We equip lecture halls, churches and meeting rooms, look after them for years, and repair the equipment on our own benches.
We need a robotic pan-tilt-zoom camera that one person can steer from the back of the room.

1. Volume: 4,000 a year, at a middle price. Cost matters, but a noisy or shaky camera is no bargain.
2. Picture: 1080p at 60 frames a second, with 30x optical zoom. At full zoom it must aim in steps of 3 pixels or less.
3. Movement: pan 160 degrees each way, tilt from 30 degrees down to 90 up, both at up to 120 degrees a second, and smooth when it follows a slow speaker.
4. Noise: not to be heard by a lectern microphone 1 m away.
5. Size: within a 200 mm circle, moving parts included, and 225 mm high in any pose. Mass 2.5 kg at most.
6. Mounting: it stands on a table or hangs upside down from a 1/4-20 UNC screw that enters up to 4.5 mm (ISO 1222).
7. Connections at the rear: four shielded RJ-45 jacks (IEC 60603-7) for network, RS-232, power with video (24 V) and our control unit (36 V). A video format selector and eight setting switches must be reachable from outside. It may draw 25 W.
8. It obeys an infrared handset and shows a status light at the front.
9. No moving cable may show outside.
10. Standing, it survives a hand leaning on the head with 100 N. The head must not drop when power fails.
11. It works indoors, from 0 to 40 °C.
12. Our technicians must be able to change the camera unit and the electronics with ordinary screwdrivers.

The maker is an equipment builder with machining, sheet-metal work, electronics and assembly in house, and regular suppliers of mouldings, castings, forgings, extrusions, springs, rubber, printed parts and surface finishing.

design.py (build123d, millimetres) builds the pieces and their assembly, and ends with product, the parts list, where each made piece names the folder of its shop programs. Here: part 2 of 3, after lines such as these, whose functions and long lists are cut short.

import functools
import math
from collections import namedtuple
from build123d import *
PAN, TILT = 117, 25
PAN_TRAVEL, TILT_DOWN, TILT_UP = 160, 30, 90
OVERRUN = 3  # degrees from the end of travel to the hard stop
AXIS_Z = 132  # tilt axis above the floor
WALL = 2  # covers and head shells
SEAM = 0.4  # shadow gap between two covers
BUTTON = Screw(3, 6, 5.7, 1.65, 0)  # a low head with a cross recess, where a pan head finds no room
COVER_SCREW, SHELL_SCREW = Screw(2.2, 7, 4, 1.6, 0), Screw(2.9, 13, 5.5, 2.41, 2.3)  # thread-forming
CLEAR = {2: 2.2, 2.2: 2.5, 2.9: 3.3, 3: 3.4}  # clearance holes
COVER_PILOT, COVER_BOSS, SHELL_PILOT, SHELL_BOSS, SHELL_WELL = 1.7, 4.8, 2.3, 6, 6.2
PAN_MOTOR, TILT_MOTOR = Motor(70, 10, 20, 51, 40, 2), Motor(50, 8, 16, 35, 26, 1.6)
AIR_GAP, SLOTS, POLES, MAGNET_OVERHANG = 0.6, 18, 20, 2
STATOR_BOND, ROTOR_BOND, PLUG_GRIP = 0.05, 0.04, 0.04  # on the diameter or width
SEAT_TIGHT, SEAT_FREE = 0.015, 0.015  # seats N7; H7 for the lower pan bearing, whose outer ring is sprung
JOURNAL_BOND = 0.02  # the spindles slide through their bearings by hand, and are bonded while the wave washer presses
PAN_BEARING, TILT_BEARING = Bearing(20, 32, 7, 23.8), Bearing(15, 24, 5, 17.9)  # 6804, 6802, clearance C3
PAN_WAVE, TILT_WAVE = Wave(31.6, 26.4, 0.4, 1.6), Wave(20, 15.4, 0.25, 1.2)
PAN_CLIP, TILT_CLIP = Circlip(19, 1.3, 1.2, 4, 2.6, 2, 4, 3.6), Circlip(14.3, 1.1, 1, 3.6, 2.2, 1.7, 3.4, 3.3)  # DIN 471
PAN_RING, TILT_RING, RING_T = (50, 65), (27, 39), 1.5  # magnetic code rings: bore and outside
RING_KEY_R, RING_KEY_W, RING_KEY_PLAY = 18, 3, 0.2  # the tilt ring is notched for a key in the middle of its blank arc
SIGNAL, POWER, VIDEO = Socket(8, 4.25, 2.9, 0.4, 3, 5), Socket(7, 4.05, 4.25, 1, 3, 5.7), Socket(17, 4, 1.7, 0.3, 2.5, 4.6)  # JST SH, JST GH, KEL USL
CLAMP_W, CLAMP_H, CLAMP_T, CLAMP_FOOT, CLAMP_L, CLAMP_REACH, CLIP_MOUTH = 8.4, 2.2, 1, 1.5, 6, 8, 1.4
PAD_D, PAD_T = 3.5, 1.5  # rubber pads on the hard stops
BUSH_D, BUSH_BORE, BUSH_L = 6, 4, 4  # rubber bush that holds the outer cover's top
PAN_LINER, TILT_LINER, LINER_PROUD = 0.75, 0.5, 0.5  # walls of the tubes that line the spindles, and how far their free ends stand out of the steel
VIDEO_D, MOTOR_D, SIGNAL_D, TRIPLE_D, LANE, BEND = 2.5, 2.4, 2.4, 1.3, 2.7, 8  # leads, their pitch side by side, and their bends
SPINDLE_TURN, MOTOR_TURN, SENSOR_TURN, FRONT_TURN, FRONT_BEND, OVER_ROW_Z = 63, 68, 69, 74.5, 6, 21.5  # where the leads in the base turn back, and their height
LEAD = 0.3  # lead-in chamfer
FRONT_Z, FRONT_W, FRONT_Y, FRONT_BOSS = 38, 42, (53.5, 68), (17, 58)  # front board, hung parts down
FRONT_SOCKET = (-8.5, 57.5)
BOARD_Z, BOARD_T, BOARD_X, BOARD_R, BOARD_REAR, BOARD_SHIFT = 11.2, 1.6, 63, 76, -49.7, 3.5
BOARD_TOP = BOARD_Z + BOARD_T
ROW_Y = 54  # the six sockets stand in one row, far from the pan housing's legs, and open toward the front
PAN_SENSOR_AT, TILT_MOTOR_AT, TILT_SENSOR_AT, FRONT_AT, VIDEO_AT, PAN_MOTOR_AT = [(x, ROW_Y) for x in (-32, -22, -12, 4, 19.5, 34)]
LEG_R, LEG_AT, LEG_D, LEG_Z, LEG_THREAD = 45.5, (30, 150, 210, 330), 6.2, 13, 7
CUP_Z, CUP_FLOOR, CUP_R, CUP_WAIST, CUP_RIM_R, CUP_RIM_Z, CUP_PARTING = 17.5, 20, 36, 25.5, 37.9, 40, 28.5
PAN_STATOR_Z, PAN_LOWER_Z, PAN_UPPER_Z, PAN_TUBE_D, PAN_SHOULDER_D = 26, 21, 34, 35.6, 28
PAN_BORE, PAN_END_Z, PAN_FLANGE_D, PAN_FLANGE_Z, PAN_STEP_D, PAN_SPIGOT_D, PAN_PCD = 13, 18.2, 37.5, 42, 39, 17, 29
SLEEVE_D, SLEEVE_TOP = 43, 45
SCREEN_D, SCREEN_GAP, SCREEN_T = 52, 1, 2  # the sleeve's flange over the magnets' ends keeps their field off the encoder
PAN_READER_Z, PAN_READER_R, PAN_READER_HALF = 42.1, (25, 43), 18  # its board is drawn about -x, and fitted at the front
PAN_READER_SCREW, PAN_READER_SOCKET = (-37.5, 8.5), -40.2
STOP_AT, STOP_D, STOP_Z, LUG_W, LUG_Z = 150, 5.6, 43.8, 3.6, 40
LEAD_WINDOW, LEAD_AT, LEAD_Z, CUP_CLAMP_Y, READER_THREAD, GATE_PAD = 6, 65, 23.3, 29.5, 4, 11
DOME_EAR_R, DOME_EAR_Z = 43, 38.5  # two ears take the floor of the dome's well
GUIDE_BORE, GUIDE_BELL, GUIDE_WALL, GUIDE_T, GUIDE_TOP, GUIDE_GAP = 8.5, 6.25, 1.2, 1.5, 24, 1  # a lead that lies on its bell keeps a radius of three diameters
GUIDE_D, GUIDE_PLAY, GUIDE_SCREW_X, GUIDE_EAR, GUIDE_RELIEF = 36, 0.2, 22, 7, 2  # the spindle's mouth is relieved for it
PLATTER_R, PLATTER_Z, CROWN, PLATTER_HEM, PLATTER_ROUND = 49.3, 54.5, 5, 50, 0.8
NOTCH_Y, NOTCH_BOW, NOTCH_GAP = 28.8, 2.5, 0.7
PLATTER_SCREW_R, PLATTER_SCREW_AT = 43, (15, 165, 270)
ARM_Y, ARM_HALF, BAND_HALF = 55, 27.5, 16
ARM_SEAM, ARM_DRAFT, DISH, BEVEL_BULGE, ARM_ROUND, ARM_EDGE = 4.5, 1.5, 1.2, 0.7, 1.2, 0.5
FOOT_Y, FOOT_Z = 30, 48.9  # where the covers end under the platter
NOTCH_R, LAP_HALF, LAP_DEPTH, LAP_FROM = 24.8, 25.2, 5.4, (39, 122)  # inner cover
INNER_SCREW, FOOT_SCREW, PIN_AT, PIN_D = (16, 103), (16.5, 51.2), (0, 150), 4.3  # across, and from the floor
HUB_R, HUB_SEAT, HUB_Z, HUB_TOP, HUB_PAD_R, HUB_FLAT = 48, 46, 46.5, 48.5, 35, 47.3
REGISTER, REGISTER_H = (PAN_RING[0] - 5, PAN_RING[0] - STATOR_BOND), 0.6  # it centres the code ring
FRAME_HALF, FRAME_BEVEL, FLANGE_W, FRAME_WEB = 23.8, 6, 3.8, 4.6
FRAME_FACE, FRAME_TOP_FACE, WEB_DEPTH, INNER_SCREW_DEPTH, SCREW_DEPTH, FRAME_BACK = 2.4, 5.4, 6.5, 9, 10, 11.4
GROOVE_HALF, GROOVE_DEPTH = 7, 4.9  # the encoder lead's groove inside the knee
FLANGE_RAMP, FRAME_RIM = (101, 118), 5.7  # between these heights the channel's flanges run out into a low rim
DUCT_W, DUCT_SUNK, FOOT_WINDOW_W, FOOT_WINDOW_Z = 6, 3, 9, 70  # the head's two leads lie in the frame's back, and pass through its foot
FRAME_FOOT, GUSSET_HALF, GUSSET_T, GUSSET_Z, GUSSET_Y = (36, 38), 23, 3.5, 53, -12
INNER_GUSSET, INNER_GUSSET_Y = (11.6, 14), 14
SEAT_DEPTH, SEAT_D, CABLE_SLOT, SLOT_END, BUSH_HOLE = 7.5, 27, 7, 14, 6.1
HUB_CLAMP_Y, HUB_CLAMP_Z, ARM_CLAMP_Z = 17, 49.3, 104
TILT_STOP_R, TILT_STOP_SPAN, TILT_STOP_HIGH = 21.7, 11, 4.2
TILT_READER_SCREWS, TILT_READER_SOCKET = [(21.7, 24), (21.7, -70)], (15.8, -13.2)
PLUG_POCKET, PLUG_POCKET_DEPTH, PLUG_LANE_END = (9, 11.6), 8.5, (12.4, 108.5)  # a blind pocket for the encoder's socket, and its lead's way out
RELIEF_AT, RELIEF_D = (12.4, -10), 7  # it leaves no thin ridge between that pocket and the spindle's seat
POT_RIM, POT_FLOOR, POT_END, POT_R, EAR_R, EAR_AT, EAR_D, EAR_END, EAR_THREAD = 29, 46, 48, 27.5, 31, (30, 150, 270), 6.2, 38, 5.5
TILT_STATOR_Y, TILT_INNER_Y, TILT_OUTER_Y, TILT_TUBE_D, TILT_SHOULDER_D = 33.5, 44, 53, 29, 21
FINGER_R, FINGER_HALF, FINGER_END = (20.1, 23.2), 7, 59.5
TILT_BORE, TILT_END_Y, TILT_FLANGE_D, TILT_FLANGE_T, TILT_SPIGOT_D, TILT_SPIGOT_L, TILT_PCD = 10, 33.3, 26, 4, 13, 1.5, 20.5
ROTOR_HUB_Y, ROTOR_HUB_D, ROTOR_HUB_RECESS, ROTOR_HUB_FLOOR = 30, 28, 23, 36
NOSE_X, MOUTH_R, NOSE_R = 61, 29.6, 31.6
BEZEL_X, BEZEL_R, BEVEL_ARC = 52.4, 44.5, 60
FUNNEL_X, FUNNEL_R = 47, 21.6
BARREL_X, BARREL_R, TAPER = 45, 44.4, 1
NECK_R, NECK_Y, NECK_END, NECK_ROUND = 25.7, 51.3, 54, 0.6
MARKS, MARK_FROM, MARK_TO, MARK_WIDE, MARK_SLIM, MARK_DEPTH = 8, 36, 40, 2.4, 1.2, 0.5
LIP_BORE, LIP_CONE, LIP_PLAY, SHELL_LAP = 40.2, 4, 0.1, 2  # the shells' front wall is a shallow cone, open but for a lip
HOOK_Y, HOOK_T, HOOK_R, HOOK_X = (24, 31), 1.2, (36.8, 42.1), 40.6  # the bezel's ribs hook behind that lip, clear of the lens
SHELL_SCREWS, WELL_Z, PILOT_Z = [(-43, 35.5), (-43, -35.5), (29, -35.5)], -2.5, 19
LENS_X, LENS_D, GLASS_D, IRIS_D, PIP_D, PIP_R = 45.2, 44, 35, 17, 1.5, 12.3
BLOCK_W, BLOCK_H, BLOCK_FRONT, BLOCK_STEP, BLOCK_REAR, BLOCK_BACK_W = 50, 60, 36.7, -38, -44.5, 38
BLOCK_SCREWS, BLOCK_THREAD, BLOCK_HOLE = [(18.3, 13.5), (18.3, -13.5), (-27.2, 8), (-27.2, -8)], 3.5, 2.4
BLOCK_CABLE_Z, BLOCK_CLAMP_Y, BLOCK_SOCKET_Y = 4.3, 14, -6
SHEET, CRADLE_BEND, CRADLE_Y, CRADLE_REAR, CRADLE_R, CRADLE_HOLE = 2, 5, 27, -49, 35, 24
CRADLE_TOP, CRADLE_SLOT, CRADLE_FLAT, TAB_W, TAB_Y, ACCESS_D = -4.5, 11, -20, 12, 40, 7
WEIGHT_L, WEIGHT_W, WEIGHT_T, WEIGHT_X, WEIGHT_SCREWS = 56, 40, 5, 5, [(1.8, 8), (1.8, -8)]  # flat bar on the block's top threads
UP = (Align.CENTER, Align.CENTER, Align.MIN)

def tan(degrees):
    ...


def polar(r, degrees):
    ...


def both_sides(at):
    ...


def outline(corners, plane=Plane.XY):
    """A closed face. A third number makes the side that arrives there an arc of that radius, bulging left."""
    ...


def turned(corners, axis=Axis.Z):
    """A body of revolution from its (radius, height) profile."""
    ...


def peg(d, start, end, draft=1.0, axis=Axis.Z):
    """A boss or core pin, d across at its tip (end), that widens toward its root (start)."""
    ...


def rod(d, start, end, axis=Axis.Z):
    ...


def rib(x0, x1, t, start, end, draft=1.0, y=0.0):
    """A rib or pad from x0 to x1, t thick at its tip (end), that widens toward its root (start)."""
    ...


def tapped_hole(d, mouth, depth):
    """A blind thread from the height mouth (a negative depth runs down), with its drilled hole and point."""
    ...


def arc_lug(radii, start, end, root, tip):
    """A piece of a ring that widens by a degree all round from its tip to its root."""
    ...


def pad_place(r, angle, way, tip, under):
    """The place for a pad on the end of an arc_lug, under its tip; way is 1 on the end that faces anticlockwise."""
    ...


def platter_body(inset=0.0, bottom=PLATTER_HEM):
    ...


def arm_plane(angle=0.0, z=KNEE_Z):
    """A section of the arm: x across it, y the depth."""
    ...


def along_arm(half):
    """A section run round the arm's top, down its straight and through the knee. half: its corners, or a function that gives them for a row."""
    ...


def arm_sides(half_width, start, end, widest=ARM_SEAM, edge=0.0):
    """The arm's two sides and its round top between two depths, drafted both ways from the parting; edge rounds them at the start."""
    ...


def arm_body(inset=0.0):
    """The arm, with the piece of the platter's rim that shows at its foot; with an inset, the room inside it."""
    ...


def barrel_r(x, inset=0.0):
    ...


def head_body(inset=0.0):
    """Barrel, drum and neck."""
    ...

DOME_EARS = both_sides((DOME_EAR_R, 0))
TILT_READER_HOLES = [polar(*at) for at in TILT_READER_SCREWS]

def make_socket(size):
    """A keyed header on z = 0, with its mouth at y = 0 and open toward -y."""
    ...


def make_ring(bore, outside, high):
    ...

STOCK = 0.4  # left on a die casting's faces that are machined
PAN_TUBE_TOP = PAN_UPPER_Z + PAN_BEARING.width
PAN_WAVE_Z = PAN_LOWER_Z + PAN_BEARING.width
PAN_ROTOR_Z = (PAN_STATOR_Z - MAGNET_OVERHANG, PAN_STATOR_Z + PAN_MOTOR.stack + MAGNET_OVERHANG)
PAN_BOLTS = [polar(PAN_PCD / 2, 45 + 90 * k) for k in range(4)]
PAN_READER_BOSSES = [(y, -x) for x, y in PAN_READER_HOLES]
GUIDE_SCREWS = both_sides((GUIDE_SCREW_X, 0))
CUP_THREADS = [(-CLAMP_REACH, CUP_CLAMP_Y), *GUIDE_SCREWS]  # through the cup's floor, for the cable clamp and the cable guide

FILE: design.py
def lead_window():
    """The motor's leads leave the cup here."""
    return rib(CUP_R - 6, CUP_R + 3, LEAD_WINDOW, CUP_Z - 1, CUP_WAIST - 0.3, 2).rotate(Axis.Z, LEAD_AT)


@functools.cache
def pan_housing_casting():
    seat, stator, room, tube = PAN_BEARING.od / 2 - STOCK, PAN_MOTOR.od / 2 - STOCK, PAN_MOTOR.od / 2 - PAN_MOTOR.rim / 2, PAN_TUBE_D / 2
    lower, upper, waist = PAN_WAVE_Z + PAN_WAVE.high - STOCK, PAN_UPPER_Z + STOCK, PAN_SHOULDER_D / 2
    with BuildPart() as housing:
        add(turned([(seat, CUP_Z), (CUP_R - 1.2, CUP_Z), (CUP_R - 0.2, CUP_Z + 1), (CUP_R, CUP_WAIST), (CUP_RIM_R, CUP_PARTING), (CUP_RIM_R - 0.3, CUP_RIM_Z), (0, CUP_RIM_Z), (0, CUP_Z)]))
        for angle in LEG_AT:
            with Locations(polar(LEG_R, angle)):
                add(peg(LEG_D, CUP_PARTING, LEG_Z - STOCK, 1))
            add(rib(CUP_R - 1, LEG_R, 3, CUP_PARTING, CUP_Z + 1.5, 1.5).rotate(Axis.Z, angle))
        with Locations(polar(LEG_R, STOP_AT)):  # the hard stop stands on one leg
            add(peg(STOP_D, CUP_PARTING, STOP_Z, 1))
        add(rib(CUP_R, LEG_R, 2.4, CUP_PARTING, LUG_Z - 1.5, 1.5).rotate(Axis.Z, STOP_AT))
        add(rib(-GATE_PAD / 2, GATE_PAD / 2, 3, CUP_PARTING, CUP_PARTING + 2.5, 1, y=1.3 - CUP_RIM_R))  # a flat for the gate
        with Locations(DOME_EARS):
            add(peg(LEG_D, CUP_PARTING, DOME_EAR_Z, 1))
        for side in (1, -1):
            add(rib(side * CUP_R, side * DOME_EAR_R, 3, CUP_PARTING, DOME_EAR_Z - 1, 1.5))
        with Locations(PAN_READER_BOSSES):
            add(peg(5, CUP_PARTING, PAN_READER_Z + STOCK, 1.5))
        add(turned([(0, CUP_FLOOR), (room - 1, CUP_FLOOR), (room - 0.2, CUP_FLOOR + 0.8), (room, PAN_STATOR_Z + STOCK), (stator - 0.35, PAN_STATOR_Z + STOCK),
                    (stator + 0.05, PAN_READER_Z + 1), (0, PAN_READER_Z + 1)]), mode=Mode.SUBTRACT)
        add(turned([(0, CUP_FLOOR), (tube + 1.4, CUP_FLOOR), (tube + 0.4, CUP_FLOOR + 1), (tube, PAN_TUBE_TOP), (0, PAN_TUBE_TOP)]))
        add(turned([(0, CUP_Z), (seat, CUP_Z), (seat - 0.35, lower), (waist, lower), (waist, upper), (seat - 0.25, upper), (seat, PAN_TUBE_TOP), (0, PAN_TUBE_TOP)]), mode=Mode.SUBTRACT)
        add(lead_window(), mode=Mode.SUBTRACT)
    return housing.part


def bored_seat(d, mouth, floor):
    """A bore with a lead-in at its mouth."""
    lead = math.copysign(LEAD, floor - mouth)
    return turned([(0, mouth), (d / 2 + LEAD, mouth), (d / 2, mouth + lead), (d / 2, floor), (0, floor)])


def make_pan_housing():
    with BuildPart() as housing:
        add(pan_housing_casting())
        split(bisect_by=Plane.XY.offset(LEG_Z))
        with Locations([polar(LEG_R, angle) for angle in LEG_AT]):
            add(tapped_hole(3, LEG_Z, LEG_THREAD), mode=Mode.SUBTRACT)
        with Locations(DOME_EARS):
            add(tapped_hole(3, CUP_PARTING, LEG_THREAD), mode=Mode.SUBTRACT)
        with Locations(PAN_READER_BOSSES):
            add(rod(8, PAN_READER_Z, PAN_READER_Z + 1), mode=Mode.SUBTRACT)
            add(tapped_hole(2, PAN_READER_Z, -READER_THREAD), mode=Mode.SUBTRACT)
        with Locations(CUP_THREADS):
            add(rod(2, CUP_Z, CUP_FLOOR), mode=Mode.SUBTRACT)
        add(rod(PAN_MOTOR.od + STATOR_BOND, PAN_STATOR_Z, PAN_READER_Z) - rod(PAN_TUBE_D + 10, PAN_STATOR_Z, PAN_READER_Z), mode=Mode.SUBTRACT)
        add(bored_seat(PAN_BEARING.od - SEAT_TIGHT, PAN_TUBE_TOP, PAN_UPPER_Z), mode=Mode.SUBTRACT)
        add(bored_seat(PAN_BEARING.od + SEAT_FREE, CUP_Z, PAN_WAVE_Z + PAN_WAVE.high), mode=Mode.SUBTRACT)
    return housing.part


def pan_spindle_profile():
    """From the bore at the lower end round the outside to the bore at the top."""
    bore, seat, groove, flange, spigot = (PAN_BORE + STATOR_BOND) / 2, (PAN_BEARING.bore - JOURNAL_BOND) / 2, PAN_CLIP.groove / 2, (PAN_FLANGE_D - ROTOR_BOND) / 2, (PAN_SPIGOT_D - 0.04) / 2
    shoulder, top = PAN_BEARING.inner_od / 2 - 0.4, HUB_TOP - 0.5
    return [(bore, PAN_END_Z + GUIDE_RELIEF), (bore + GUIDE_RELIEF, PAN_END_Z), (seat - LEAD, PAN_END_Z), (seat, PAN_END_Z + LEAD),
            (seat, PAN_LOWER_Z - PAN_CLIP.slot), (groove, PAN_LOWER_Z - PAN_CLIP.slot), (groove, PAN_LOWER_Z), (seat, PAN_LOWER_Z),
            (seat, PAN_TUBE_TOP), (shoulder, PAN_TUBE_TOP), (shoulder, PAN_FLANGE_Z), (flange - LEAD, PAN_FLANGE_Z), (flange, PAN_FLANGE_Z + LEAD),
            (flange, SLEEVE_TOP), (PAN_STEP_D / 2, SLEEVE_TOP), (PAN_STEP_D / 2, HUB_SEAT), (spigot, HUB_SEAT),
            (spigot, top - LEAD), (spigot - LEAD, top), (bore + 1, top), (bore, top - 1)]


def make_pan_spindle():
    with BuildPart() as spindle:
        add(turned(pan_spindle_profile()))
        with Locations(PAN_BOLTS):
            add(rod(3, PAN_FLANGE_Z, HUB_SEAT), mode=Mode.SUBTRACT)
    return spindle.part


def make_liner(bore, wall, length):
    """It keeps the twisting cables off the steel."""
    return make_ring(bore - 2 * wall, bore, length)


PAN_LINER_L = HUB_TOP - GUIDE_TOP - GUIDE_GAP


def make_pan_liner():
    return make_liner(PAN_BORE, PAN_LINER, PAN_LINER_L)


def make_cable_guide():
    """A bell mouth that stands still with the housing. Its nose reaches into the spindle and is narrower than the liner, so the leads bend over nothing that turns."""
    bore, low, pilot = GUIDE_BORE / 2, CUP_Z - GUIDE_T, (PAN_BEARING.od - GUIDE_PLAY) / 2
    throat, mouth, back, lean = low + GUIDE_BELL, bore + GUIDE_BELL, GUIDE_BELL - GUIDE_WALL, 0.05
    with BuildPart() as guide:
        with BuildSketch(Plane.XY.offset(low)) as flange:
            Circle(GUIDE_D / 2)
            SlotCenterToCenter(2 * GUIDE_SCREW_X, GUIDE_EAR)
            fillet(flange.vertices().filter_by(lambda corner: abs(corner.X) < GUIDE_D / 2), 2)
            Circle(pilot - GUIDE_WALL / 2, mode=Mode.SUBTRACT)
            with Locations(GUIDE_SCREWS):
                Circle(CLEAR[2] / 2, mode=Mode.SUBTRACT)
        extrude(amount=GUIDE_T)
        with BuildSketch(Plane.XZ) as section:  # bell, nose, and the pilot for the lower bearing's seat
            add(outline([(pilot, low), (mouth, low), (bore, throat, GUIDE_BELL), (bore - lean, GUIDE_TOP), (bore + GUIDE_WALL - lean, GUIDE_TOP), (bore + GUIDE_WALL, throat),
                         (mouth, low + GUIDE_WALL, -back), (pilot - GUIDE_WALL - lean, low + GUIDE_WALL), (pilot - GUIDE_WALL, CUP_Z + GUIDE_T), (pilot - LEAD, CUP_Z + GUIDE_T), (pilot, CUP_Z + GUIDE_T - LEAD)]))
            fillet(section.vertices().group_by(Axis.Y)[-1], GUIDE_WALL / 3)
        revolve(axis=Axis.Z)
    return guide.part


def rotor_sleeve_profile():
    bore, seat, collar, (low, high) = PAN_FLANGE_D / 2, (PAN_MOTOR.bore - ROTOR_BOND) / 2, SLEEVE_D / 2, PAN_ROTOR_Z
    rim, under, over = SCREEN_D / 2, high + SCREEN_GAP, high + SCREEN_GAP + SCREEN_T
    return [(bore, low), (seat - LEAD, low), (seat, low + LEAD), (seat, high), (collar, high),
            (collar, under), (rim - LEAD, under), (rim, under + LEAD), (rim, over - LEAD), (rim - LEAD, over), (collar, over),
            (collar, SLEEVE_TOP), (bore + LEAD, SLEEVE_TOP), (bore, SLEEVE_TOP - LEAD)]


def make_rotor_sleeve():
    """It hangs from the spindle's flange, carries the magnets round the bearing tube, and screens the encoder from them."""
    with BuildPart() as sleeve:
        add(turned(rotor_sleeve_profile()))
    return sleeve.part


# ======================================================================== tilt drive

TILT_TUBE_END = TILT_OUTER_Y + TILT_BEARING.width
TILT_SHOULDER_Y = TILT_INNER_Y + TILT_BEARING.width
TILT_WAVE_Y = TILT_INNER_Y - TILT_WAVE.high
TILT_SEAT_Y = ARM_Y + SEAT_DEPTH
TILT_ROTOR_Y = (TILT_STATOR_Y - MAGNET_OVERHANG, TILT_STATOR_Y + TILT_MOTOR.stack + MAGNET_OVERHANG)
TILT_BOLTS = [polar(TILT_PCD / 2, 45 + 90 * k) for k in range(4)]
EARS = [polar(EAR_R, angle) for angle in EAR_AT]


@functools.cache
def tilt_housing_casting():
    seat, stator, room, tube = TILT_BEARING.od / 2 - STOCK, TILT_MOTOR.od / 2 - STOCK, TILT_MOTOR.od / 2 - TILT_MOTOR.rim + 1, TILT_TUBE_D / 2
    rim, shoulder = POT_RIM - STOCK, TILT_STATOR_Y + TILT_MOTOR.stack - STOCK
    inner, outer, waist = TILT_SHOULDER_Y - STOCK, TILT_OUTER_Y + STOCK, TILT_SHOULDER_D / 2
    with BuildPart() as housing:
        add(turned([(0, rim), (POT_R + 0.2, rim), (POT_R - 0.3, POT_END - 2), (POT_R - 2.3, POT_END), (tube + 1.2, POT_END), (tube + 0.2, POT_END + 1), (tube, TILT_TUBE_END), (0, TILT_TUBE_END)]))
        for angle in EAR_AT:
            with Locations(polar(EAR_R, angle)):
                add(peg(EAR_D, rim, EAR_END, 1.5))
            add(rib(POT_R - 1, EAR_R, 4, rim, EAR_END - 1, 1.5).rotate(Axis.Z, angle))
        add(arc_lug(FINGER_R, -90 - FINGER_HALF, -90 + FINGER_HALF, POT_END - 1, FINGER_END))  # the stop finger, on top
        add(rib(tube - 1, FINGER_R[0] + 1, 4, POT_END - 1, TILT_TUBE_END - RING_T - 1, 1).rotate(Axis.Z, -90))
        add(rib(RING_KEY_R, FINGER_R[0] + 1, RING_KEY_W, TILT_TUBE_END - RING_T - 2, TILT_TUBE_END, 1).rotate(Axis.Z, -90))  # it clocks the code ring
        add(turned([(0, rim), (stator + 0.1, rim), (stator - 0.25, shoulder), (room - 0.2, shoulder), (room - 0.4, POT_FLOOR - 0.6), (room - 1, POT_FLOOR),
                    (tube + 0.9, POT_FLOOR), (tube + 0.1, POT_FLOOR - 0.8), (tube, TILT_INNER_Y), (seat, TILT_INNER_Y), (seat - 0.25, inner), (waist, inner),
                    (waist, outer), (seat - 0.2, outer), (seat, TILT_TUBE_END), (0, TILT_TUBE_END)]), mode=Mode.SUBTRACT)
    return housing.part


def make_tilt_housing():
    with BuildPart() as housing:
        add(tilt_housing_casting())
        split(bisect_by=Plane.XY.offset(POT_RIM))
        with Locations(EARS):
            add(tapped_hole(3, POT_RIM, EAR_THREAD), mode=Mode.SUBTRACT)
        add(bored_seat(TILT_MOTOR.od + STATOR_BOND, POT_RIM, TILT_STATOR_Y + TILT_MOTOR.stack), mode=Mode.SUBTRACT)
        add(bored_seat(TILT_BEARING.od - SEAT_TIGHT, TILT_INNER_Y, TILT_SHOULDER_Y), mode=Mode.SUBTRACT)
        add(bored_seat(TILT_BEARING.od - SEAT_TIGHT, TILT_TUBE_END, TILT_OUTER_Y), mode=Mode.SUBTRACT)
        with Locations((0, 0, TILT_TUBE_END - RING_T)):  # the code ring's seat
            add(make_ring(TILT_RING[0] - STATOR_BOND, TILT_TUBE_D + 2, RING_T), mode=Mode.SUBTRACT)
    return housing.part


def make_tilt_ring():
    """The key in its notch keeps the blank arc at the stop finger, which never comes to the reader."""
    with BuildPart() as ring:
        add(make_ring(*TILT_RING, RING_T))
        with Locations((0, 2 * RING_KEY_PLAY - RING_KEY_R)):
            Box(RING_KEY_W + RING_KEY_PLAY, TILT_RING[1] / 2, RING_T, align=(Align.CENTER, Align.MAX, Align.MIN), mode=Mode.SUBTRACT)
    return ring.part


def tilt_spindle_profile():
    bore, seat, groove, flange, spigot = (TILT_BORE + STATOR_BOND) / 2, (TILT_BEARING.bore - JOURNAL_BOND) / 2, TILT_CLIP.groove / 2, TILT_FLANGE_D / 2, (TILT_SPIGOT_D - 0.04) / 2
    shoulder, face, top = TILT_BEARING.inner_od / 2 - 0.3, TILT_SEAT_Y - TILT_FLANGE_T, TILT_SEAT_Y + TILT_SPIGOT_L
    return [(bore, TILT_END_Y + 0.8), (bore + 0.8, TILT_END_Y), (seat - LEAD, TILT_END_Y), (seat, TILT_END_Y + LEAD),
            (seat, ROTOR_HUB_FLOOR - TILT_CLIP.slot), (groove, ROTOR_HUB_FLOOR - TILT_CLIP.slot), (groove, ROTOR_HUB_FLOOR), (seat, ROTOR_HUB_FLOOR),
            (seat, TILT_TUBE_END), (shoulder, TILT_TUBE_END), (shoulder, face), (flange - LEAD, face), (flange, face + LEAD),
            (flange, TILT_SEAT_Y), (spigot, TILT_SEAT_Y), (spigot, top - LEAD), (spigot - LEAD, top), (bore + 0.6, top), (bore, top - 0.6)]


def make_tilt_spindle():
    with BuildPart() as spindle:
        add(turned(tilt_spindle_profile()))
        with Locations(TILT_BOLTS):
            add(rod(3, TILT_SEAT_Y - TILT_FLANGE_T, TILT_SEAT_Y), mode=Mode.SUBTRACT)
    return spindle.part


TILT_LINER_L = TILT_SEAT_Y + TILT_SPIGOT_L - TILT_END_Y + LINER_PROUD


def make_tilt_liner():
    return make_liner(TILT_BORE, TILT_LINER, TILT_LINER_L)


def rotor_hub_profile():
    bore, seat, collar, low = (TILT_BEARING.bore - JOURNAL_BOND + ROTOR_BOND) / 2, (TILT_MOTOR.bore - ROTOR_BOND) / 2, ROTOR_HUB_D / 2, TILT_ROTOR_Y[0]
    return [(bore, ROTOR_HUB_FLOOR), (ROTOR_HUB_RECESS / 2, ROTOR_HUB_FLOOR), (ROTOR_HUB_RECESS / 2, ROTOR_HUB_Y + 2 * LEAD), (ROTOR_HUB_RECESS / 2 + 2 * LEAD, ROTOR_HUB_Y),
            (collar - 2 * LEAD, ROTOR_HUB_Y), (collar, ROTOR_HUB_Y + 2 * LEAD), (collar, low),
            (seat, low), (seat, TILT_WAVE_Y - LEAD), (seat - LEAD, TILT_WAVE_Y), (bore + LEAD, TILT_WAVE_Y), (bore, TILT_WAVE_Y - LEAD)]


def make_rotor_hub():
    """Bonded on the spindle, it carries the magnets and presses the wave washer on the inner bearing."""
    with BuildPart() as hub:
        add(turned(rotor_hub_profile()))
    return hub.part


# ======================================================================== arm

# The stops meet OVERRUN past each end of travel. Each is a lug with a pad: its ends, and the ends that carry pads with the way they face.
LUG_HALF = 180 - PAN_TRAVEL - OVERRUN - math.degrees((STOP_D / 2 + PAD_T) / LEG_R)
PAN_LUG = (STOP_AT + 90 - LUG_HALF, STOP_AT + 90 + LUG_HALF)
TILT_CLEAR = OVERRUN + FINGER_HALF + math.degrees(PAD_T / TILT_STOP_R)
TILT_STOPS = [(90 - TILT_DOWN - TILT_CLEAR, 1), (90 + TILT_UP + TILT_CLEAR, -1)]
TOP_FACE = Pos(0, ARM_Y + FRAME_TOP_FACE, AXIS_Z) * Rot(90, 0, 0)  # on the frame's bosses, with z toward the head
PLATTER_SCREWS = [polar(PLATTER_SCREW_R, angle) for angle in PLATTER_SCREW_AT]


def on_arm(points, z=AXIS_Z):
    """Places on the arm's inner face, for features that are built along y by their depth."""
    return Locations([(x, ARM_Y, z + up) for x, up in points])


def frame_back(band):
    return band - DISH - WALL - SEAM


def frame_channel():
    """With the duct in its back."""

    def half(edge, band):
        back, duct = frame_back(band), DUCT_W / 2
        return [(0, 1), (FRAME_HALF + 0.05, 1), (FRAME_HALF - 0.2, edge - 1.4), (FRAME_HALF - FRAME_BEVEL, back), (duct + 0.3, back), (duct, back - DUCT_SUNK), (0, back - DUCT_SUNK)]

    return along_arm(half)


def frame_floor(band):
    """The channel's floor leaves the encoder's lead room behind the inner cover."""
    return min(WEB_DEPTH, max(frame_back(band) - FRAME_WEB, GROOVE_DEPTH))


def frame_pocket():
    """Where the arm grows thin, the flanges widen and leave only a groove."""
    wide, near = FRAME_HALF - FLANGE_W, FRAME_FOOT[0]
    with BuildPart() as pocket:
        add(along_arm(lambda edge, band: [(0, 0), (wide, 0), (wide - 0.4, frame_floor(band) - 1), (wide - 1.4, frame_floor(band)), (0, frame_floor(band))]))
        split(bisect_by=Plane.XZ.offset(1 - near), keep=Keep.BOTTOM)
        for side in (1, -1):
            split(bisect_by=Plane((side * GROOVE_HALF, near, PLATTER_Z), z_dir=(side, -1, -tan(3))), keep=Keep.BOTTOM)
    return pocket.part


def frame_top_cut():
    """Room for the encoder board and the stop finger."""
    (low, high), top = FLANGE_RAMP, AXIS_Z + ARM_HALF
    side = [(ARM_Y, low), (ARM_Y + FRAME_FACE, low), (ARM_Y + FRAME_RIM, high), (ARM_Y + FRAME_RIM, top), (ARM_Y, top)]
    with BuildPart() as room:
        extrude(outline(side, Plane.YZ), ARM_HALF, both=True)
    return room.part


def frame_recesses():
    """In the back, for the heads of the flange's and the inner cover's screws and for the cable clamp."""
    wide, near, far = 2 * TILT_BOLTS[0][0] + BUTTON.head + 0.8, CLAMP_W / 2 + CLAMP_T + 0.8, CLAMP_REACH + 3.3
    with BuildPart() as recesses:
        for depth, at, size, corner in ((SCREW_DEPTH, [(0, AXIS_Z)], (wide, wide), 3), (FRAME_BACK - DUCT_SUNK, [((near - far) / 2, ARM_CLAMP_Z)], (near + far, CLAMP_L + 1.4), 1.5)):
            with BuildSketch(Plane.XZ.offset(-ARM_Y - depth)):
                with Locations(at):
                    RectangleRounded(*size, corner)
            extrude(amount=depth - FRAME_BACK - 1)
        with on_arm(both_sides(INNER_SCREW), 0):
            add(peg(COVER_SCREW.head + 0.6, FRAME_BACK + 1, INNER_SCREW_DEPTH, 3, Axis.Y))
    return recesses.part


def foot_window():
    """The head's leads pass from the duct onto the hub."""
    start = FRAME_FOOT[0] - 0.5
    with BuildPart() as window:
        with BuildSketch(Plane.XZ.offset(-start)):
            with Locations((0, HUB_TOP)):
                RectangleRounded(FOOT_WINDOW_W, FOOT_WINDOW_Z - HUB_TOP, 3, align=(Align.CENTER, Align.MIN))
        extrude(amount=start - ARM_Y - FRAME_BACK, taper=-1)
    return window.part


def between_gussets():
    """What the upper die clears between the hub's four gussets."""
    near, lean, outer = FRAME_FOOT[0], (HUB_Z - FOOT_SCREW[1]) * tan(1), GUSSET_HALF - GUSSET_T
    lanes = [(-outer, outer, INNER_GUSSET_Y), (-INNER_GUSSET[0], INNER_GUSSET[0], near), (INNER_GUSSET[1], outer, near), (-outer, -INNER_GUSSET[1], near)]
    return [rib(x0, x1, 2 * y, GUSSET_Z + 8, HUB_Z, 1, y=lean) for x0, x1, y in lanes]


def spindle_window():
    """The leads leave the tilt spindle through this keyhole, which the spindle's flange bridges."""
    with BuildSketch(Plane.XZ.offset(-ARM_Y)) as window:
        with Locations((0, AXIS_Z - SLOT_END / 2)):
            RectangleRounded(CABLE_SLOT, SLOT_END, 3)
        with Locations((0, AXIS_Z)):
            Circle(TILT_SPIGOT_D / 2 - STOCK)
    return window.sketch

def plug_pocket():
    x, mouth = TILT_READER_SOCKET
    with BuildSketch(Plane.XZ.offset(-ARM_Y - PLUG_POCKET_DEPTH)) as floor:
        with Locations((x, AXIS_Z + mouth - 1)):
            RectangleRounded(*PLUG_POCKET, 1.2)
        SlotCenterPoint((Vector(x, AXIS_Z + mouth - 3) + Vector(PLUG_LANE_END)) / 2, PLUG_LANE_END, SIGNAL_D + 2)
    with BuildPart() as pocket:
        extrude(floor.sketch, PLUG_POCKET_DEPTH - FRAME_FACE)
    return pocket.part


@functools.cache
def arm_frame_casting():
    near, far = FRAME_FOOT
    with BuildPart() as foot:
        add(rib(-GUSSET_HALF, GUSSET_HALF, 2 * far, HUB_TOP - 1, GUSSET_Z + 6, 1, y=GUSSET_Y + far))
        split(bisect_by=Plane.XZ.offset(-far))
    with BuildPart() as frame:
        add(frame_channel())
        split(bisect_by=Plane((0, near + 0.4, HUB_TOP), z_dir=(0, 1, -tan(2))))
        add(foot.part)
        add(frame_pocket(), mode=Mode.SUBTRACT)
        with BuildPart(mode=Mode.SUBTRACT):  # all that the inner cover and the platter need
            add(arm_sides(ARM_HALF + 2, -30, FRAME_FACE, FRAME_FACE))
            with Locations((0, 0, GUSSET_Z)):
                Box(2 * ARM_HALF, 2 * FOOT_Y - 10, 20, align=UP)
            split(bisect_by=Plane.XY.offset(GUSSET_Z))
        for lane in between_gussets():
            add(lane, mode=Mode.SUBTRACT)
        add(frame_top_cut(), mode=Mode.SUBTRACT)
        with on_arm([(0, 0)]):
            add(peg(SEAT_D - STOCK, WEB_DEPTH - 1, SEAT_DEPTH - STOCK, 3, Axis.Y), mode=Mode.SUBTRACT)
        with on_arm(TILT_READER_HOLES):
            add(peg(3.8, WEB_DEPTH + 0.2, FRAME_TOP_FACE, 1.5, Axis.Y))
        with on_arm([(-CLAMP_REACH, ARM_CLAMP_Z)], 0):
            add(peg(5, WEB_DEPTH + 0.2, FRAME_TOP_FACE, 1.5, Axis.Y))
        with on_arm([PIN_AT], 0):
            add(peg(BUSH_D + 2.2, WEB_DEPTH + 0.2, FRAME_TOP_FACE, 1.5, Axis.Y))
        for face, way in TILT_STOPS:
            radii, ends = (TILT_STOP_R - LUG_W / 2, TILT_STOP_R + LUG_W / 2), sorted((face, face - way * TILT_STOP_SPAN))
            add(TOP_FACE * arc_lug(radii, *ends, FRAME_TOP_FACE - WEB_DEPTH - 0.2, TILT_STOP_HIGH))
        with on_arm([RELIEF_AT]):
            add(peg(RELIEF_D, WEB_DEPTH - 1, SEAT_DEPTH, 3, Axis.Y), mode=Mode.SUBTRACT)
        add(frame_recesses(), mode=Mode.SUBTRACT)
        add(plug_pocket(), mode=Mode.SUBTRACT)
        extrude(spindle_window(), FRAME_BACK + 1, dir=(0, 1, 0), mode=Mode.SUBTRACT)
        with BuildPart() as hub:
            add(rod(2 * HUB_R, HUB_Z, HUB_TOP))
            split(bisect_by=Plane.XZ.offset(-far - 0.5))
            split(bisect_by=Plane.YZ.offset(HUB_FLAT), keep=Keep.BOTTOM)  # a flat for the gate
            add(peg(2 * HUB_PAD_R - 1, HUB_Z, HUB_SEAT - REGISTER_H, 10))
            add(arc_lug((LEG_R - LUG_W / 2, LEG_R + LUG_W / 2), *PAN_LUG, HUB_Z + 0.5, LUG_Z))
            add(rib(-CLAMP_REACH + 1.5, CLAMP_REACH + 3, CLAMP_L + 0.6, HUB_TOP, HUB_CLAMP_Z, 10, y=HUB_CLAMP_Y))
        add(foot_window(), mode=Mode.SUBTRACT)
        add(peg(PAN_SPIGOT_D - 2 * STOCK - 0.2, HUB_SEAT - 1, HUB_TOP + 0.1, 2), mode=Mode.SUBTRACT)
    return frame.part


def make_arm_frame():
    """Hub plate and channel in one die casting."""
    with BuildPart() as frame:
        add(arm_frame_casting())
        with Locations((0, 0, HUB_SEAT - 1)):  # faced for the flange and the code ring, with a register between
            add(make_ring(REGISTER[1], 2 * HUB_PAD_R + 2, 1), mode=Mode.SUBTRACT)
        add(rod(REGISTER[0], HUB_SEAT - 1, HUB_SEAT), mode=Mode.SUBTRACT)
        add(bored_seat(PAN_SPIGOT_D, HUB_SEAT, HUB_TOP), mode=Mode.SUBTRACT)
        for holes, d in ((PAN_BOLTS, CLEAR[3]), (PLATTER_SCREWS, CLEAR[2.2]), ([(CLAMP_REACH, HUB_CLAMP_Y)], 2)):
            with Locations(holes):
                add(rod(d, HUB_SEAT, HUB_CLAMP_Z), mode=Mode.SUBTRACT)
        with on_arm([(0, 0)]):
            add(rod(SEAT_D + 0.5, FRAME_TOP_FACE, SEAT_DEPTH, Axis.Y), mode=Mode.SUBTRACT)
            add(bored_seat(TILT_SPIGOT_D, SEAT_DEPTH, SCREW_DEPTH).rotate(Axis.X, -90), mode=Mode.SUBTRACT)
        for holes, z, d in ((TILT_BOLTS, AXIS_Z, CLEAR[3]), (TILT_READER_HOLES, AXIS_Z, 2), ([PIN_AT], 0, BUSH_HOLE),
                            (both_sides(INNER_SCREW), 0, CLEAR[2.2]), ([(-CLAMP_REACH, ARM_CLAMP_Z)], 0, 2)):
            with on_arm(holes, z):
                add(rod(d, FRAME_TOP_FACE, FRAME_BACK + 1, Axis.Y), mode=Mode.SUBTRACT)
        with Locations([(x, 0, z) for x, z in both_sides(FOOT_SCREW)]):
            add(rod(CLEAR[2.2], FRAME_FOOT[0] - 1, FRAME_FOOT[1] + 1, Axis.Y), mode=Mode.SUBTRACT)
    return frame.part


def make_cover_bush():
    """A length of rubber tube."""
    return make_ring(BUSH_BORE, BUSH_D, BUSH_L)


def cover_limits(top):
    """Both covers end under the platter, on faces that lean for draft."""
    lean = 50 * tan(1)
    with BuildPart() as limits:
        extrude(outline([(FOOT_Y, FOOT_Z), (FOOT_Y + 50, FOOT_Z + lean), (FOOT_Y + 50, top), (FOOT_Y, top)], Plane.YZ), ARM_HALF + 5, both=True)
    return limits.part


def foot_bow(gap=0.0, draft=1.0):
    """The platter's edge at the arm's foot is bowed, as the crown meets the inner cover."""
    r = (ARM_HALF**2 + NOTCH_BOW**2) / (2 * NOTCH_BOW)
    return Pos(0, NOTCH_Y + NOTCH_BOW - r) * peg(2 * (r + gap), 0, PLATTER_Z + CROWN + 1, draft)


def neck_notch():
    return Pos(0, ARM_Y, AXIS_Z) * peg(2 * NOTCH_R, SCREW_DEPTH, -1, 1, Axis.Y)


@functools.cache
def make_inner_cover():
    with BuildPart() as lap:  # it closes the shadow gap from behind
        add(arm_sides(LAP_HALF, 1, LAP_DEPTH, 1))
        with Locations((0, LAP_FROM[0], LAP_FROM[1])):
            Box(4 * ARM_HALF, ARM_Y, AXIS_Z, align=(Align.CENTER, Align.MIN, Align.MAX), mode=Mode.INTERSECT)
    with BuildPart() as cover:
        add(arm_sides(ARM_HALF, 0, ARM_SEAM - SEAM / 2, edge=ARM_EDGE))
        add(lap.part)
        add(arm_sides(LAP_HALF - 1, WALL, FRAME_BACK, LAP_DEPTH + 0.1), mode=Mode.SUBTRACT)
        add(cover_limits(AXIS_Z - SEAM / 2), mode=Mode.INTERSECT)
        add(foot_bow(NOTCH_GAP, 0), mode=Mode.SUBTRACT)
        add(neck_notch(), mode=Mode.SUBTRACT)
        with on_arm(both_sides(INNER_SCREW), 0):
            add(peg(COVER_BOSS, 1, WEB_DEPTH, 1, Axis.Y))
            add(peg(COVER_PILOT - 0.1, WEB_DEPTH, WALL - 0.6, 0.5, Axis.Y), mode=Mode.SUBTRACT)
    return cover.part


def inner_cover_room():
    """What the outer cover leaves to the inner one."""
    with BuildPart() as room:
        add(arm_sides(ARM_HALF + 4, -3, ARM_SEAM + SEAM / 2, -3))
        split(bisect_by=Plane.XY.offset(AXIS_Z + SEAM / 2), keep=Keep.BOTTOM)
    return room.part


@functools.cache
def make_outer_cover():
    with BuildPart() as fixings:
        with on_arm([PIN_AT], 0):  # a hollow spigot, pushed into the frame's rubber bush up to its shoulder
            pin, shoulder, root, tip = PIN_D / 2, BUSH_HOLE / 2 + 0.7, FRAME_BACK + 4, FRAME_TOP_FACE
            add(turned([(pin - 1.2, root), (shoulder + 0.1, root), (shoulder, FRAME_BACK), (pin + 0.05, FRAME_BACK), (pin, tip + 2 * LEAD), (pin - LEAD, tip), (pin - 1.1, tip)], Axis.Y))
        add(arm_body(WALL / 2), mode=Mode.INTERSECT)
    with BuildPart() as bosses:
        with Locations([(x, 0, z) for x, z in both_sides(FOOT_SCREW)]):
            add(peg(COVER_BOSS - 0.4, PLATTER_R, FRAME_FOOT[1], 0.5, Axis.Y))
        chamfer(bosses.edges().filter_by(GeomType.CIRCLE).group_by(Axis.Y)[0], 0.4)
        add(rod(2 * PLATTER_R - WALL, FOOT_Z, PLATTER_Z + 2), mode=Mode.INTERSECT)
    with BuildPart() as cover:
        add(arm_body())
        add(arm_body(WALL), mode=Mode.SUBTRACT)
        add(inner_cover_room(), mode=Mode.SUBTRACT)
        add(cover_limits(AXIS_Z + 2 * ARM_HALF), mode=Mode.INTERSECT)
        add(fixings.part)
        add(bosses.part)
        with Locations([(x, 0, z) for x, z in both_sides(FOOT_SCREW)]):
            add(peg(COVER_PILOT - 0.1, FRAME_FOOT[1], FRAME_FOOT[1] + 6, 0.5, Axis.Y), mode=Mode.SUBTRACT)
    return cover.part


def platter_notch():
    half = ARM_HALF + NOTCH_GAP
    with BuildPart() as notch:
        add(rib(-half, half, 2 * ARM_HALF, PLATTER_Z + CROWN, PLATTER_HEM - 1, 1, y=NOTCH_Y + ARM_HALF - 1))
        add(foot_bow(), mode=Mode.SUBTRACT)
    return notch.part


@functools.cache
def make_platter():
    with BuildPart() as bosses:
        with Locations(PLATTER_SCREWS):
            add(peg(COVER_BOSS, PLATTER_Z + CROWN, HUB_TOP, 1))
        for angle in PLATTER_SCREW_AT:
            add(rib(PLATTER_SCREW_R, PLATTER_R, 1.1, PLATTER_Z + CROWN, PLATTER_HEM + 0.5, 0.5).rotate(Axis.Z, angle))
        add(platter_body(WALL / 2, HUB_TOP - 1), mode=Mode.INTERSECT)
    with BuildPart() as platter:
        add(platter_body())
        fillet(platter.edges().filter_by(GeomType.CIRCLE).filter_by(lambda edge: abs(edge.radius - PLATTER_R) < 0.01), PLATTER_ROUND)
        add(platter_body(WALL, HUB_TOP), mode=Mode.SUBTRACT)
        add(bosses.part)
        add(platter_notch(), mode=Mode.SUBTRACT)
        with Locations(PLATTER_SCREWS):
            add(peg(COVER_PILOT - 0.1, HUB_TOP, HUB_TOP + 5.5, 0.5), mode=Mode.SUBTRACT)
    return platter.part


# ======================================================================== head


@functools.cache
def head_room():
    with BuildPart() as room:
        add(head_body(WALL))
        add(rod(2 * LIP_BORE, BARREL_X - 5, NOSE_X, Axis.X).rotate(Axis.X, 180))
    return room.part


def half_of(body, z, keep):
    with BuildPart() as half:
        add(body)
        split(bisect_by=Plane.XY.offset(z), keep=keep)
    return half.part


def shell_bosses(d, tip, way):
    """Three posts along the pull, each tied to the wall by a rib."""
    with BuildPart() as bosses:
        for x, y in SHELL_SCREWS:
            with Locations(Pos(x, y) * Rot(0, 0, math.copysign(90, y))):
                add(peg(d, way * BARREL_R, tip, 0.6))
                add(rib(0, 10, 1.1, way * BARREL_R, way * 3, 0.5))
        add(head_body(WALL / 4), mode=Mode.INTERSECT)
    return bosses.part


@functools.cache
def make_upper_shell():
    with BuildPart() as shell:
        add(half_of(head_body(), SEAM / 2, Keep.TOP))
        add(half_of(head_body(WALL / 2 - 0.05), SHELL_LAP, Keep.BOTTOM), mode=Mode.SUBTRACT)  # rebate for the lower shell's lap
        add(head_room(), mode=Mode.SUBTRACT)
        add(shell_bosses(SHELL_BOSS, SHEET, 1))
        with Locations(SHELL_SCREWS):
            add(peg(SHELL_PILOT - 0.25, SHEET, PILOT_Z, 0.5), mode=Mode.SUBTRACT)
    return shell.part


@functools.cache
def make_lower_shell():
    with BuildPart() as lap:
        add(half_of(head_body(WALL / 2 + 0.05), SHELL_LAP, Keep.BOTTOM))
        split(bisect_by=Plane.XY.offset(-1))
        split(bisect_by=Plane.XZ.offset(1 - NECK_END))
    with BuildPart() as shell:
        add(half_of(head_body(), -SEAM / 2, Keep.BOTTOM))
        add(lap.part)
        add(head_room(), mode=Mode.SUBTRACT)
        add(shell_bosses(SHELL_WELL + 3, 0, -1))
        with Locations(SHELL_SCREWS):
            add(peg(SHELL_WELL, -BARREL_R, WELL_Z, 0.6), mode=Mode.SUBTRACT)
            add(rod(CLEAR[2.9], WELL_Z - 1, 0), mode=Mode.SUBTRACT)
        with Locations((BARREL_X, 0, -HOOK_R[1] - LIP_PLAY)):  # a slot in the lip clocks the bezel's dimples
            Box(3 * WALL, HOOK_T + 3 * LIP_PLAY, 3 * WALL, align=UP, mode=Mode.SUBTRACT)
    return shell.part


def bevel_point(r):
    """A point on the bezel's bevel and the way out of it there, in the plane of radius and x."""
    a, b = Vector(BEZEL_R - 0.1, BEZEL_X), Vector(NOSE_R, NOSE_X)
    out = Vector(b.Y - a.Y, a.X - b.X).normalized()
    centre = (a + b) / 2 - out * math.sqrt(BEVEL_ARC**2 - (b - a).length ** 2 / 4)
    rise = math.sqrt(BEVEL_ARC**2 - (r - centre.X) ** 2)
    return Vector(centre.Y + rise, r), Vector(rise, r - centre.X) / BEVEL_ARC


def teardrop():
    """One dimple: a ball at its wide inner end, a smaller one at its outer end, and the cone between."""
    ends = []
    for r, wide, deep in ((MARK_FROM, MARK_WIDE, MARK_DEPTH), (MARK_TO, MARK_SLIM, MARK_DEPTH / 2)):
        at, out = bevel_point(r)
        ball = (wide**2 / 4 + deep**2) / (2 * deep)
        ends.append((at + out * (ball - deep), ball))
    (a, big), (b, small) = ends
    long = (b - a).length
    lean = math.degrees(math.asin((big - small) / long))
    (r0, z0), (r1, z1) = polar(big, lean), polar(small, lean)
    drop = turned([(0, -big), (r0, z0, -big), (r1, long + z1), (0, long + small, -small)])
    return Plane(a, x_dir=bevel_point(MARK_FROM)[1].cross(b - a).cross(b - a).reverse(), z_dir=b - a) * drop


def lip_room(outside=BEZEL_R):
    """The ring that the shells' lip takes behind the bezel."""
    neck, front = LIP_BORE - LIP_PLAY, BARREL_X - WALL
    behind = lambda r: front + LIP_CONE * (1 - r / barrel_r(front, WALL)) - LIP_PLAY
    return turned([(neck, behind(neck)), (outside, behind(outside)), (outside, BARREL_X + SEAM), (neck, BARREL_X + SEAM)], Axis.X)


def bezel_ribs():
    """Eight ribs are notched for the lip, so that the closed shells trap the bezel; the ninth, at the bottom, is its key."""
    (inner, tip), back, wall = HOOK_R, BARREL_X + SEAM, BEZEL_R - WALL / 2
    blade = lambda y, top: Rot(0, 90, 0) * rib(-top, BEZEL_R, HOOK_T, NOSE_X, HOOK_X, 0.5, y)
    with BuildPart() as ribs:
        add([blade(side * y, BEZEL_R) for y in HOOK_Y for side in (1, -1)])
        add(lip_room(), mode=Mode.SUBTRACT)
        add(blade(0, 0))
        add(turned([(inner, HOOK_X), (tip - 0.8, HOOK_X), (tip, HOOK_X + 0.8), (tip, back), (wall, back), (wall, BEZEL_X - 0.5),
                    (inner - 0.3, bevel_point(inner)[0].X - WALL / 2)], Axis.X), mode=Mode.INTERSECT)
    return ribs.part


@functools.cache
def make_bezel():
    back, funnel = BARREL_X + SEAM, (MOUTH_R - FUNNEL_R) / (NOSE_X - FUNNEL_X)
    with BuildPart() as bezel:
        with BuildSketch(Plane(origin=(0, 0, 0), x_dir=(0, 1, 0), z_dir=(0, 0, -1))) as section:
            add(outline([(BEZEL_R, back), (BEZEL_R - 0.1, BEZEL_X), (NOSE_R, NOSE_X, -BEVEL_ARC), (MOUTH_R, NOSE_X), (FUNNEL_R, FUNNEL_X),
                         (FUNNEL_R + 2.2, FUNNEL_X), (MOUTH_R + 2.2 - 2.2 * funnel, NOSE_X - 2.2),
                         (BEZEL_R - WALL - 0.15, BEZEL_X - 1, BEVEL_ARC - WALL), (BEZEL_R - WALL, back)]))
            fillet([corner for corner in section.vertices() if corner.Y > BEZEL_X - 0.01 and (corner.Y > NOSE_X - 0.01 or corner.X > BEZEL_R - 1)], 0.6)
        revolve(axis=Axis.X)
        add(bezel_ribs())
        add([teardrop().rotate(Axis.X, 360 / MARKS * k) for k in range(MARKS)], mode=Mode.SUBTRACT)
    return bezel.part


def cradle_wall(near):
    """A side of the cradle from the end of the floor's bend upward, in x and z."""
    low = CRADLE_BEND - BLOCK_H / 2
    with BuildSketch() as wall:
        if near:  # a ring for the tilt housing, open to the rear for the cables
            on = lambda r, z, side: (side * math.sqrt(r**2 - z**2), z)
            add(outline([(CRADLE_REAR, low), (CRADLE_R, low), (CRADLE_R, 0), (*on(CRADLE_R, CRADLE_SLOT, -1), -CRADLE_R), on(CRADLE_HOLE, CRADLE_SLOT, -1),
                         (CRADLE_HOLE, 0, CRADLE_HOLE), (*on(CRADLE_HOLE, CRADLE_FLAT, 1), CRADLE_HOLE), on(CRADLE_HOLE, CRADLE_FLAT, -1),
                         (*on(CRADLE_HOLE, CRADLE_TOP, -1), CRADLE_HOLE), (CRADLE_REAR, CRADLE_TOP)]))
        else:
            add(outline([(CRADLE_REAR, low), (CRADLE_R, low), (CRADLE_R, CRADLE_TOP), (CRADLE_REAR, CRADLE_TOP)]))
        with Locations([(x, -z) for x, z in EARS if near or z > 0]):
            Circle((CLEAR[3] if near else ACCESS_D) / 2, mode=Mode.SUBTRACT)  # the far holes pass the driver
    return wall.sketch


def make_cradle():
    """It carries the zoom block on the tilt housing, and the shells on three tabs."""
    floor, outside, low = -BLOCK_H / 2, CRADLE_Y + SHEET, CRADLE_BEND - BLOCK_H / 2
    flat, bend = CRADLE_Y - CRADLE_BEND, CRADLE_BEND + SHEET
    with BuildPart() as cradle:
        section = [(-flat, floor - SHEET, -bend), (flat, floor - SHEET), (outside, low, -bend), (CRADLE_Y, low), (flat, floor, CRADLE_BEND), (-flat, floor),
                   (-CRADLE_Y, low, CRADLE_BEND), (-outside, low)]
        extrude(outline(section, Plane.YZ.offset(CRADLE_REAR)), CRADLE_R - CRADLE_REAR, dir=(1, 0, 0))
        for side in (1, -1):
            extrude(Plane.XZ.offset(-side * CRADLE_Y) * cradle_wall(side > 0), SHEET, dir=(0, side, 0))
        for x, y in SHELL_SCREWS:
            side = math.copysign(1, y)
            tab = [(CRADLE_Y, CRADLE_TOP), (outside, CRADLE_TOP), (outside, -SHEET), (outside + SHEET, 0, SHEET), (TAB_Y, 0), (TAB_Y, SHEET), (outside + SHEET, SHEET), (CRADLE_Y, -SHEET, -2 * SHEET)]
            extrude(outline([(side * at[0], at[1], *(side * r for r in at[2:])) for at in tab], Plane.YZ.offset(x)), TAB_W / 2, both=True)
        with Locations(SHELL_SCREWS):
            add(rod(CLEAR[2.9], 0, SHEET), mode=Mode.SUBTRACT)
        with Locations(BLOCK_SCREWS):
            add(rod(BLOCK_HOLE, floor - SHEET, floor), mode=Mode.SUBTRACT)
    return cradle.part


def make_balance_weight():
    """It offsets the cradle and brings the head's centre of mass onto the tilt axis, so that the head stays without power."""
    with BuildPart() as weight:
        with Locations((WEIGHT_X, 0)):
            Box(WEIGHT_L, WEIGHT_W, WEIGHT_T, align=UP)
        with Locations(WEIGHT_SCREWS):
            add(rod(BLOCK_HOLE, 0, WEIGHT_T), mode=Mode.SUBTRACT)
    return weight.part


# On the block's back: the socket opens toward the arm, and the clamp's screw lies below its cable.
BLOCK_SOCKET = Location(Plane((BLOCK_REAR, BLOCK_SOCKET_Y, BLOCK_CABLE_Z), x_dir=(0, 0, 1), z_dir=(-1, 0, 0))) * Rot(0, 0, 180)
BLOCK_CLAMP = Location(Plane((BLOCK_REAR, BLOCK_CLAMP_Y, BLOCK_CABLE_Z), x_dir=(0, 0, -1), z_dir=(-1, 0, 0)))


def make_zoom_case():
    with BuildPart() as case:
        for x0, x1, wide, high in ((BLOCK_STEP, BLOCK_FRONT, BLOCK_W, BLOCK_H), (BLOCK_REAR, BLOCK_STEP, BLOCK_BACK_W, BLOCK_H - 8)):
            with BuildSketch(Plane.YZ.offset(x0)) as section:
                Rectangle(wide, high)
                chamfer(section.vertices(), 3)
            extrude(amount=x1 - x0)
        add(rod(GLASS_D, BLOCK_FRONT - 8, BLOCK_FRONT, Axis.X), mode=Mode.SUBTRACT)
        add(BLOCK_SOCKET * make_socket(VIDEO))
        with Locations([(x, y, -BLOCK_H / 2) for x, y in BLOCK_SCREWS]):
            add(rod(2, 0, BLOCK_THREAD), mode=Mode.SUBTRACT)
        with Locations([(x, y, BLOCK_H / 2) for x, y in WEIGHT_SCREWS]):
            add(rod(2, 0, -BLOCK_THREAD), mode=Mode.SUBTRACT)
        add(BLOCK_CLAMP * Pos(CLAMP_REACH, 0) * rod(2, 0, -4), mode=Mode.SUBTRACT)
    return case.part


def make_zoom_barrel():
    """The front of the lens: its rim, the glass's retaining rings, and the baffles behind it, the second with three pips."""
    rim, glass, iris, back = LENS_D / 2, GLASS_D / 2, IRIS_D / 2, BLOCK_FRONT - 8
    with BuildPart() as barrel:
        add(turned([(0, back), (glass, back), (glass, BLOCK_FRONT), (rim, BLOCK_FRONT), (rim, LENS_X - 0.4), (rim - 0.4, LENS_X), (rim - 1.6, LENS_X), (rim - 2, LENS_X - 1.2),
                    (glass + 1.2, LENS_X - 1.2), (glass - 0.8, LENS_X - 2.4), (glass - 0.8, LENS_X - 3), (glass, LENS_X - 3), (glass, LENS_X - 5), (glass - 2.5, LENS_X - 5),
                    (glass - 2.5, LENS_X - 9), (iris + 0.8, LENS_X - 11), (iris + 0.8, LENS_X - 10.4), (iris - 0.8, LENS_X - 10.4), (iris - 0.8, back + 4), (iris, back + 4),
                    (iris, back + 2), (0, back + 2)], Axis.X))
        with BuildSketch(Plane.YZ.offset(LENS_X - 11)):
            with PolarLocations(PIP_R, 3):
                Circle(PIP_D / 2)
        extrude(amount=1.8)
        fillet(barrel.edges(Select.LAST).group_by(Axis.X)[-1], PIP_D / 3)
    return barrel.part


def make_zoom_glass():
    return turned([(0, LENS_X - 5), (GLASS_D / 2, LENS_X - 5), (GLASS_D / 2, LENS_X - 3), (GLASS_D / 2 - 1, LENS_X - 3), (0, LENS_X - 0.8, -65)], Axis.X)


def make_zoom_element():
    back = BLOCK_FRONT - 6
    return turned([(0, back), (IRIS_D / 2, back), (IRIS_D / 2, back + 2), (IRIS_D / 2 - 1, back + 2), (0, back + 3.5, -20)], Axis.X)


# ======================================================================== places

FLIP, ALONG, BACK = Rot(180, 0, 0), Rot(-90, 0, 0), Rot(90, 0, 0)  # they turn z downward, toward the arm, and away from it
BASE = Location()
ARM = Rot(0, 0, 90 + PAN)
HEAD = ARM * Pos(0, 0, AXIS_Z) * Rot(0, -TILT, 0)
POT, PIVOT = HEAD * ALONG, ARM * Pos(0, 0, AXIS_Z) * ALONG  # the tilt drive's turning and standing side
FRONT = Pos(0, 0, FRONT_Z) * Rot(0, 180, 0)
READER, PAN_READER = ARM * TOP_FACE, Pos(0, 0, PAN_READER_Z) * Rot(0, 0, -90)
UPRIGHT = Pos(0, -SIGNAL.high / 2, SIGNAL.deep) * ALONG  # a socket for entry from above

VIDEO_SOCKET, *MOTOR_SOCKETS = [Pos(*at, BOARD_TOP) * Rot(0, 0, 180) for at in (VIDEO_AT, PAN_MOTOR_AT, TILT_MOTOR_AT)]
SIDE_SOCKETS = [*[Pos(*at, BOARD_TOP) * Rot(0, 0, 180) for at in (PAN_SENSOR_AT, TILT_SENSOR_AT, FRONT_AT)], READER * Pos(*TILT_READER_SOCKET) * Rot(0, 180, 0)]
TOP_SOCKETS = [PAN_READER * Pos(PAN_READER_SOCKET, 0) * FLIP * Rot(0, 0, 90) * UPRIGHT, FRONT * Pos(*FRONT_SOCKET, BOARD_T) * UPRIGHT]
PAD_UNDER = PAD_D / 2 + 0.15
PADS = [*[ARM * pad_place(LEG_R, face, way, LUG_Z, -PAD_UNDER) for face, way in zip(PAN_LUG, (-1, 1))], *[READER * pad_place(TILT_STOP_R, *stop, TILT_STOP_HIGH, PAD_UNDER) for stop in TILT_STOPS]]
CLAMPS = [Pos(0, CUP_CLAMP_Y, CUP_Z) * Rot(0, 180, 0), ARM * Pos(0, ARM_Y + FRAME_BACK - DUCT_SUNK, ARM_CLAMP_Z) * ALONG * Rot(0, 0, 180), HEAD * BLOCK_CLAMP]
HUB_CLIP = ARM * Pos(0, HUB_CLAMP_Y, HUB_CLAMP_Z)


def point(place, at=(0, 0, 0)):
    return [round(v, 3) for v in (place * Pos(*at)).position]


def way(place, along):
    return [round(v, 5) for v in ((place * Pos(*along)).position - place.position).normalized()]


# ======================================================================== cables


def via(body, at, along):
    place = {"base": BASE, "arm": ARM, "head": HEAD}[body]
    return [body, point(place, at), way(place, along)]


def at_plug(body, place, size, sense=1, lane=0):
    """A cable leaves a plug (sense 1) or arrives at it (-1)."""
    return [body, point(place, (lane, size.reach - size.plug, max(size.high, VIDEO_D) / 2)), way(place, (0, -sense, 0))]


def bight(place, size, top, side, turn, lane=0, radius=BEND):
    """From its plug in the row a lead runs forward to y = turn, and comes back in one half turn at the height top, to the side (1 or -1) of its socket.

    That is all its slack: enough for LIFT, and too little to reach a leg's pocket, a screw boss or the dome's rim."""
    start = at_plug("base", place, size, 1, lane)
    x, _, z = start[1]
    near, across = Vector(x, turn, z), Vector(side * math.sqrt(4 * radius**2 - (top - z) ** 2), 0, top - z)
    return [start, via("base", near, (0, 1, 0)), via("base", near + across / 2 + Vector(0, radius), across), via("base", near + across, (0, -1, 0))]


def over_row(place, size, side, lane):
    """A lead of the pan spindle passes back over the row of sockets, and down under the pan housing; lane is -1, 0 or 1."""
    loop = bight(place, size, OVER_ROW_Z, side, SPINDLE_TURN)
    return [*loop, via("base", (loop[-1][1][0], ROW_Y, OVER_ROW_Z), (0, -1, 0)), via("base", (lane * LANE, CUP_R, CUP_Z - CLAMP_H / 2), (0, -1, 0))]


def through_guard(clamp):
    return [via("base", point(clamp, (0, end * CLAMP_L / 2, CLAMP_H / 2)), way(clamp, (0, -1, 0))) for end in (1, -1)]


def to_front_board(lane):
    """Three of the front board's six wires: their half turn stands nearly upright, and ends under its socket."""
    end = at_plug("base", TOP_SOCKETS[1], SIGNAL, -1, lane)
    (x, y, z), bend = end[1], 3.5 * TRIPLE_D
    return [*bight(SIDE_SOCKETS[2], SIGNAL, z - bend, 1, FRONT_TURN, lane, FRONT_BEND), via("base", (x, y + bend, z - bend), (0, -1, 0)), end]


def in_knee(lane, angle, depth):
    plane = arm_plane(angle)
    return via("arm", plane.from_local_coords((lane, depth, 0)), plane.z_dir)
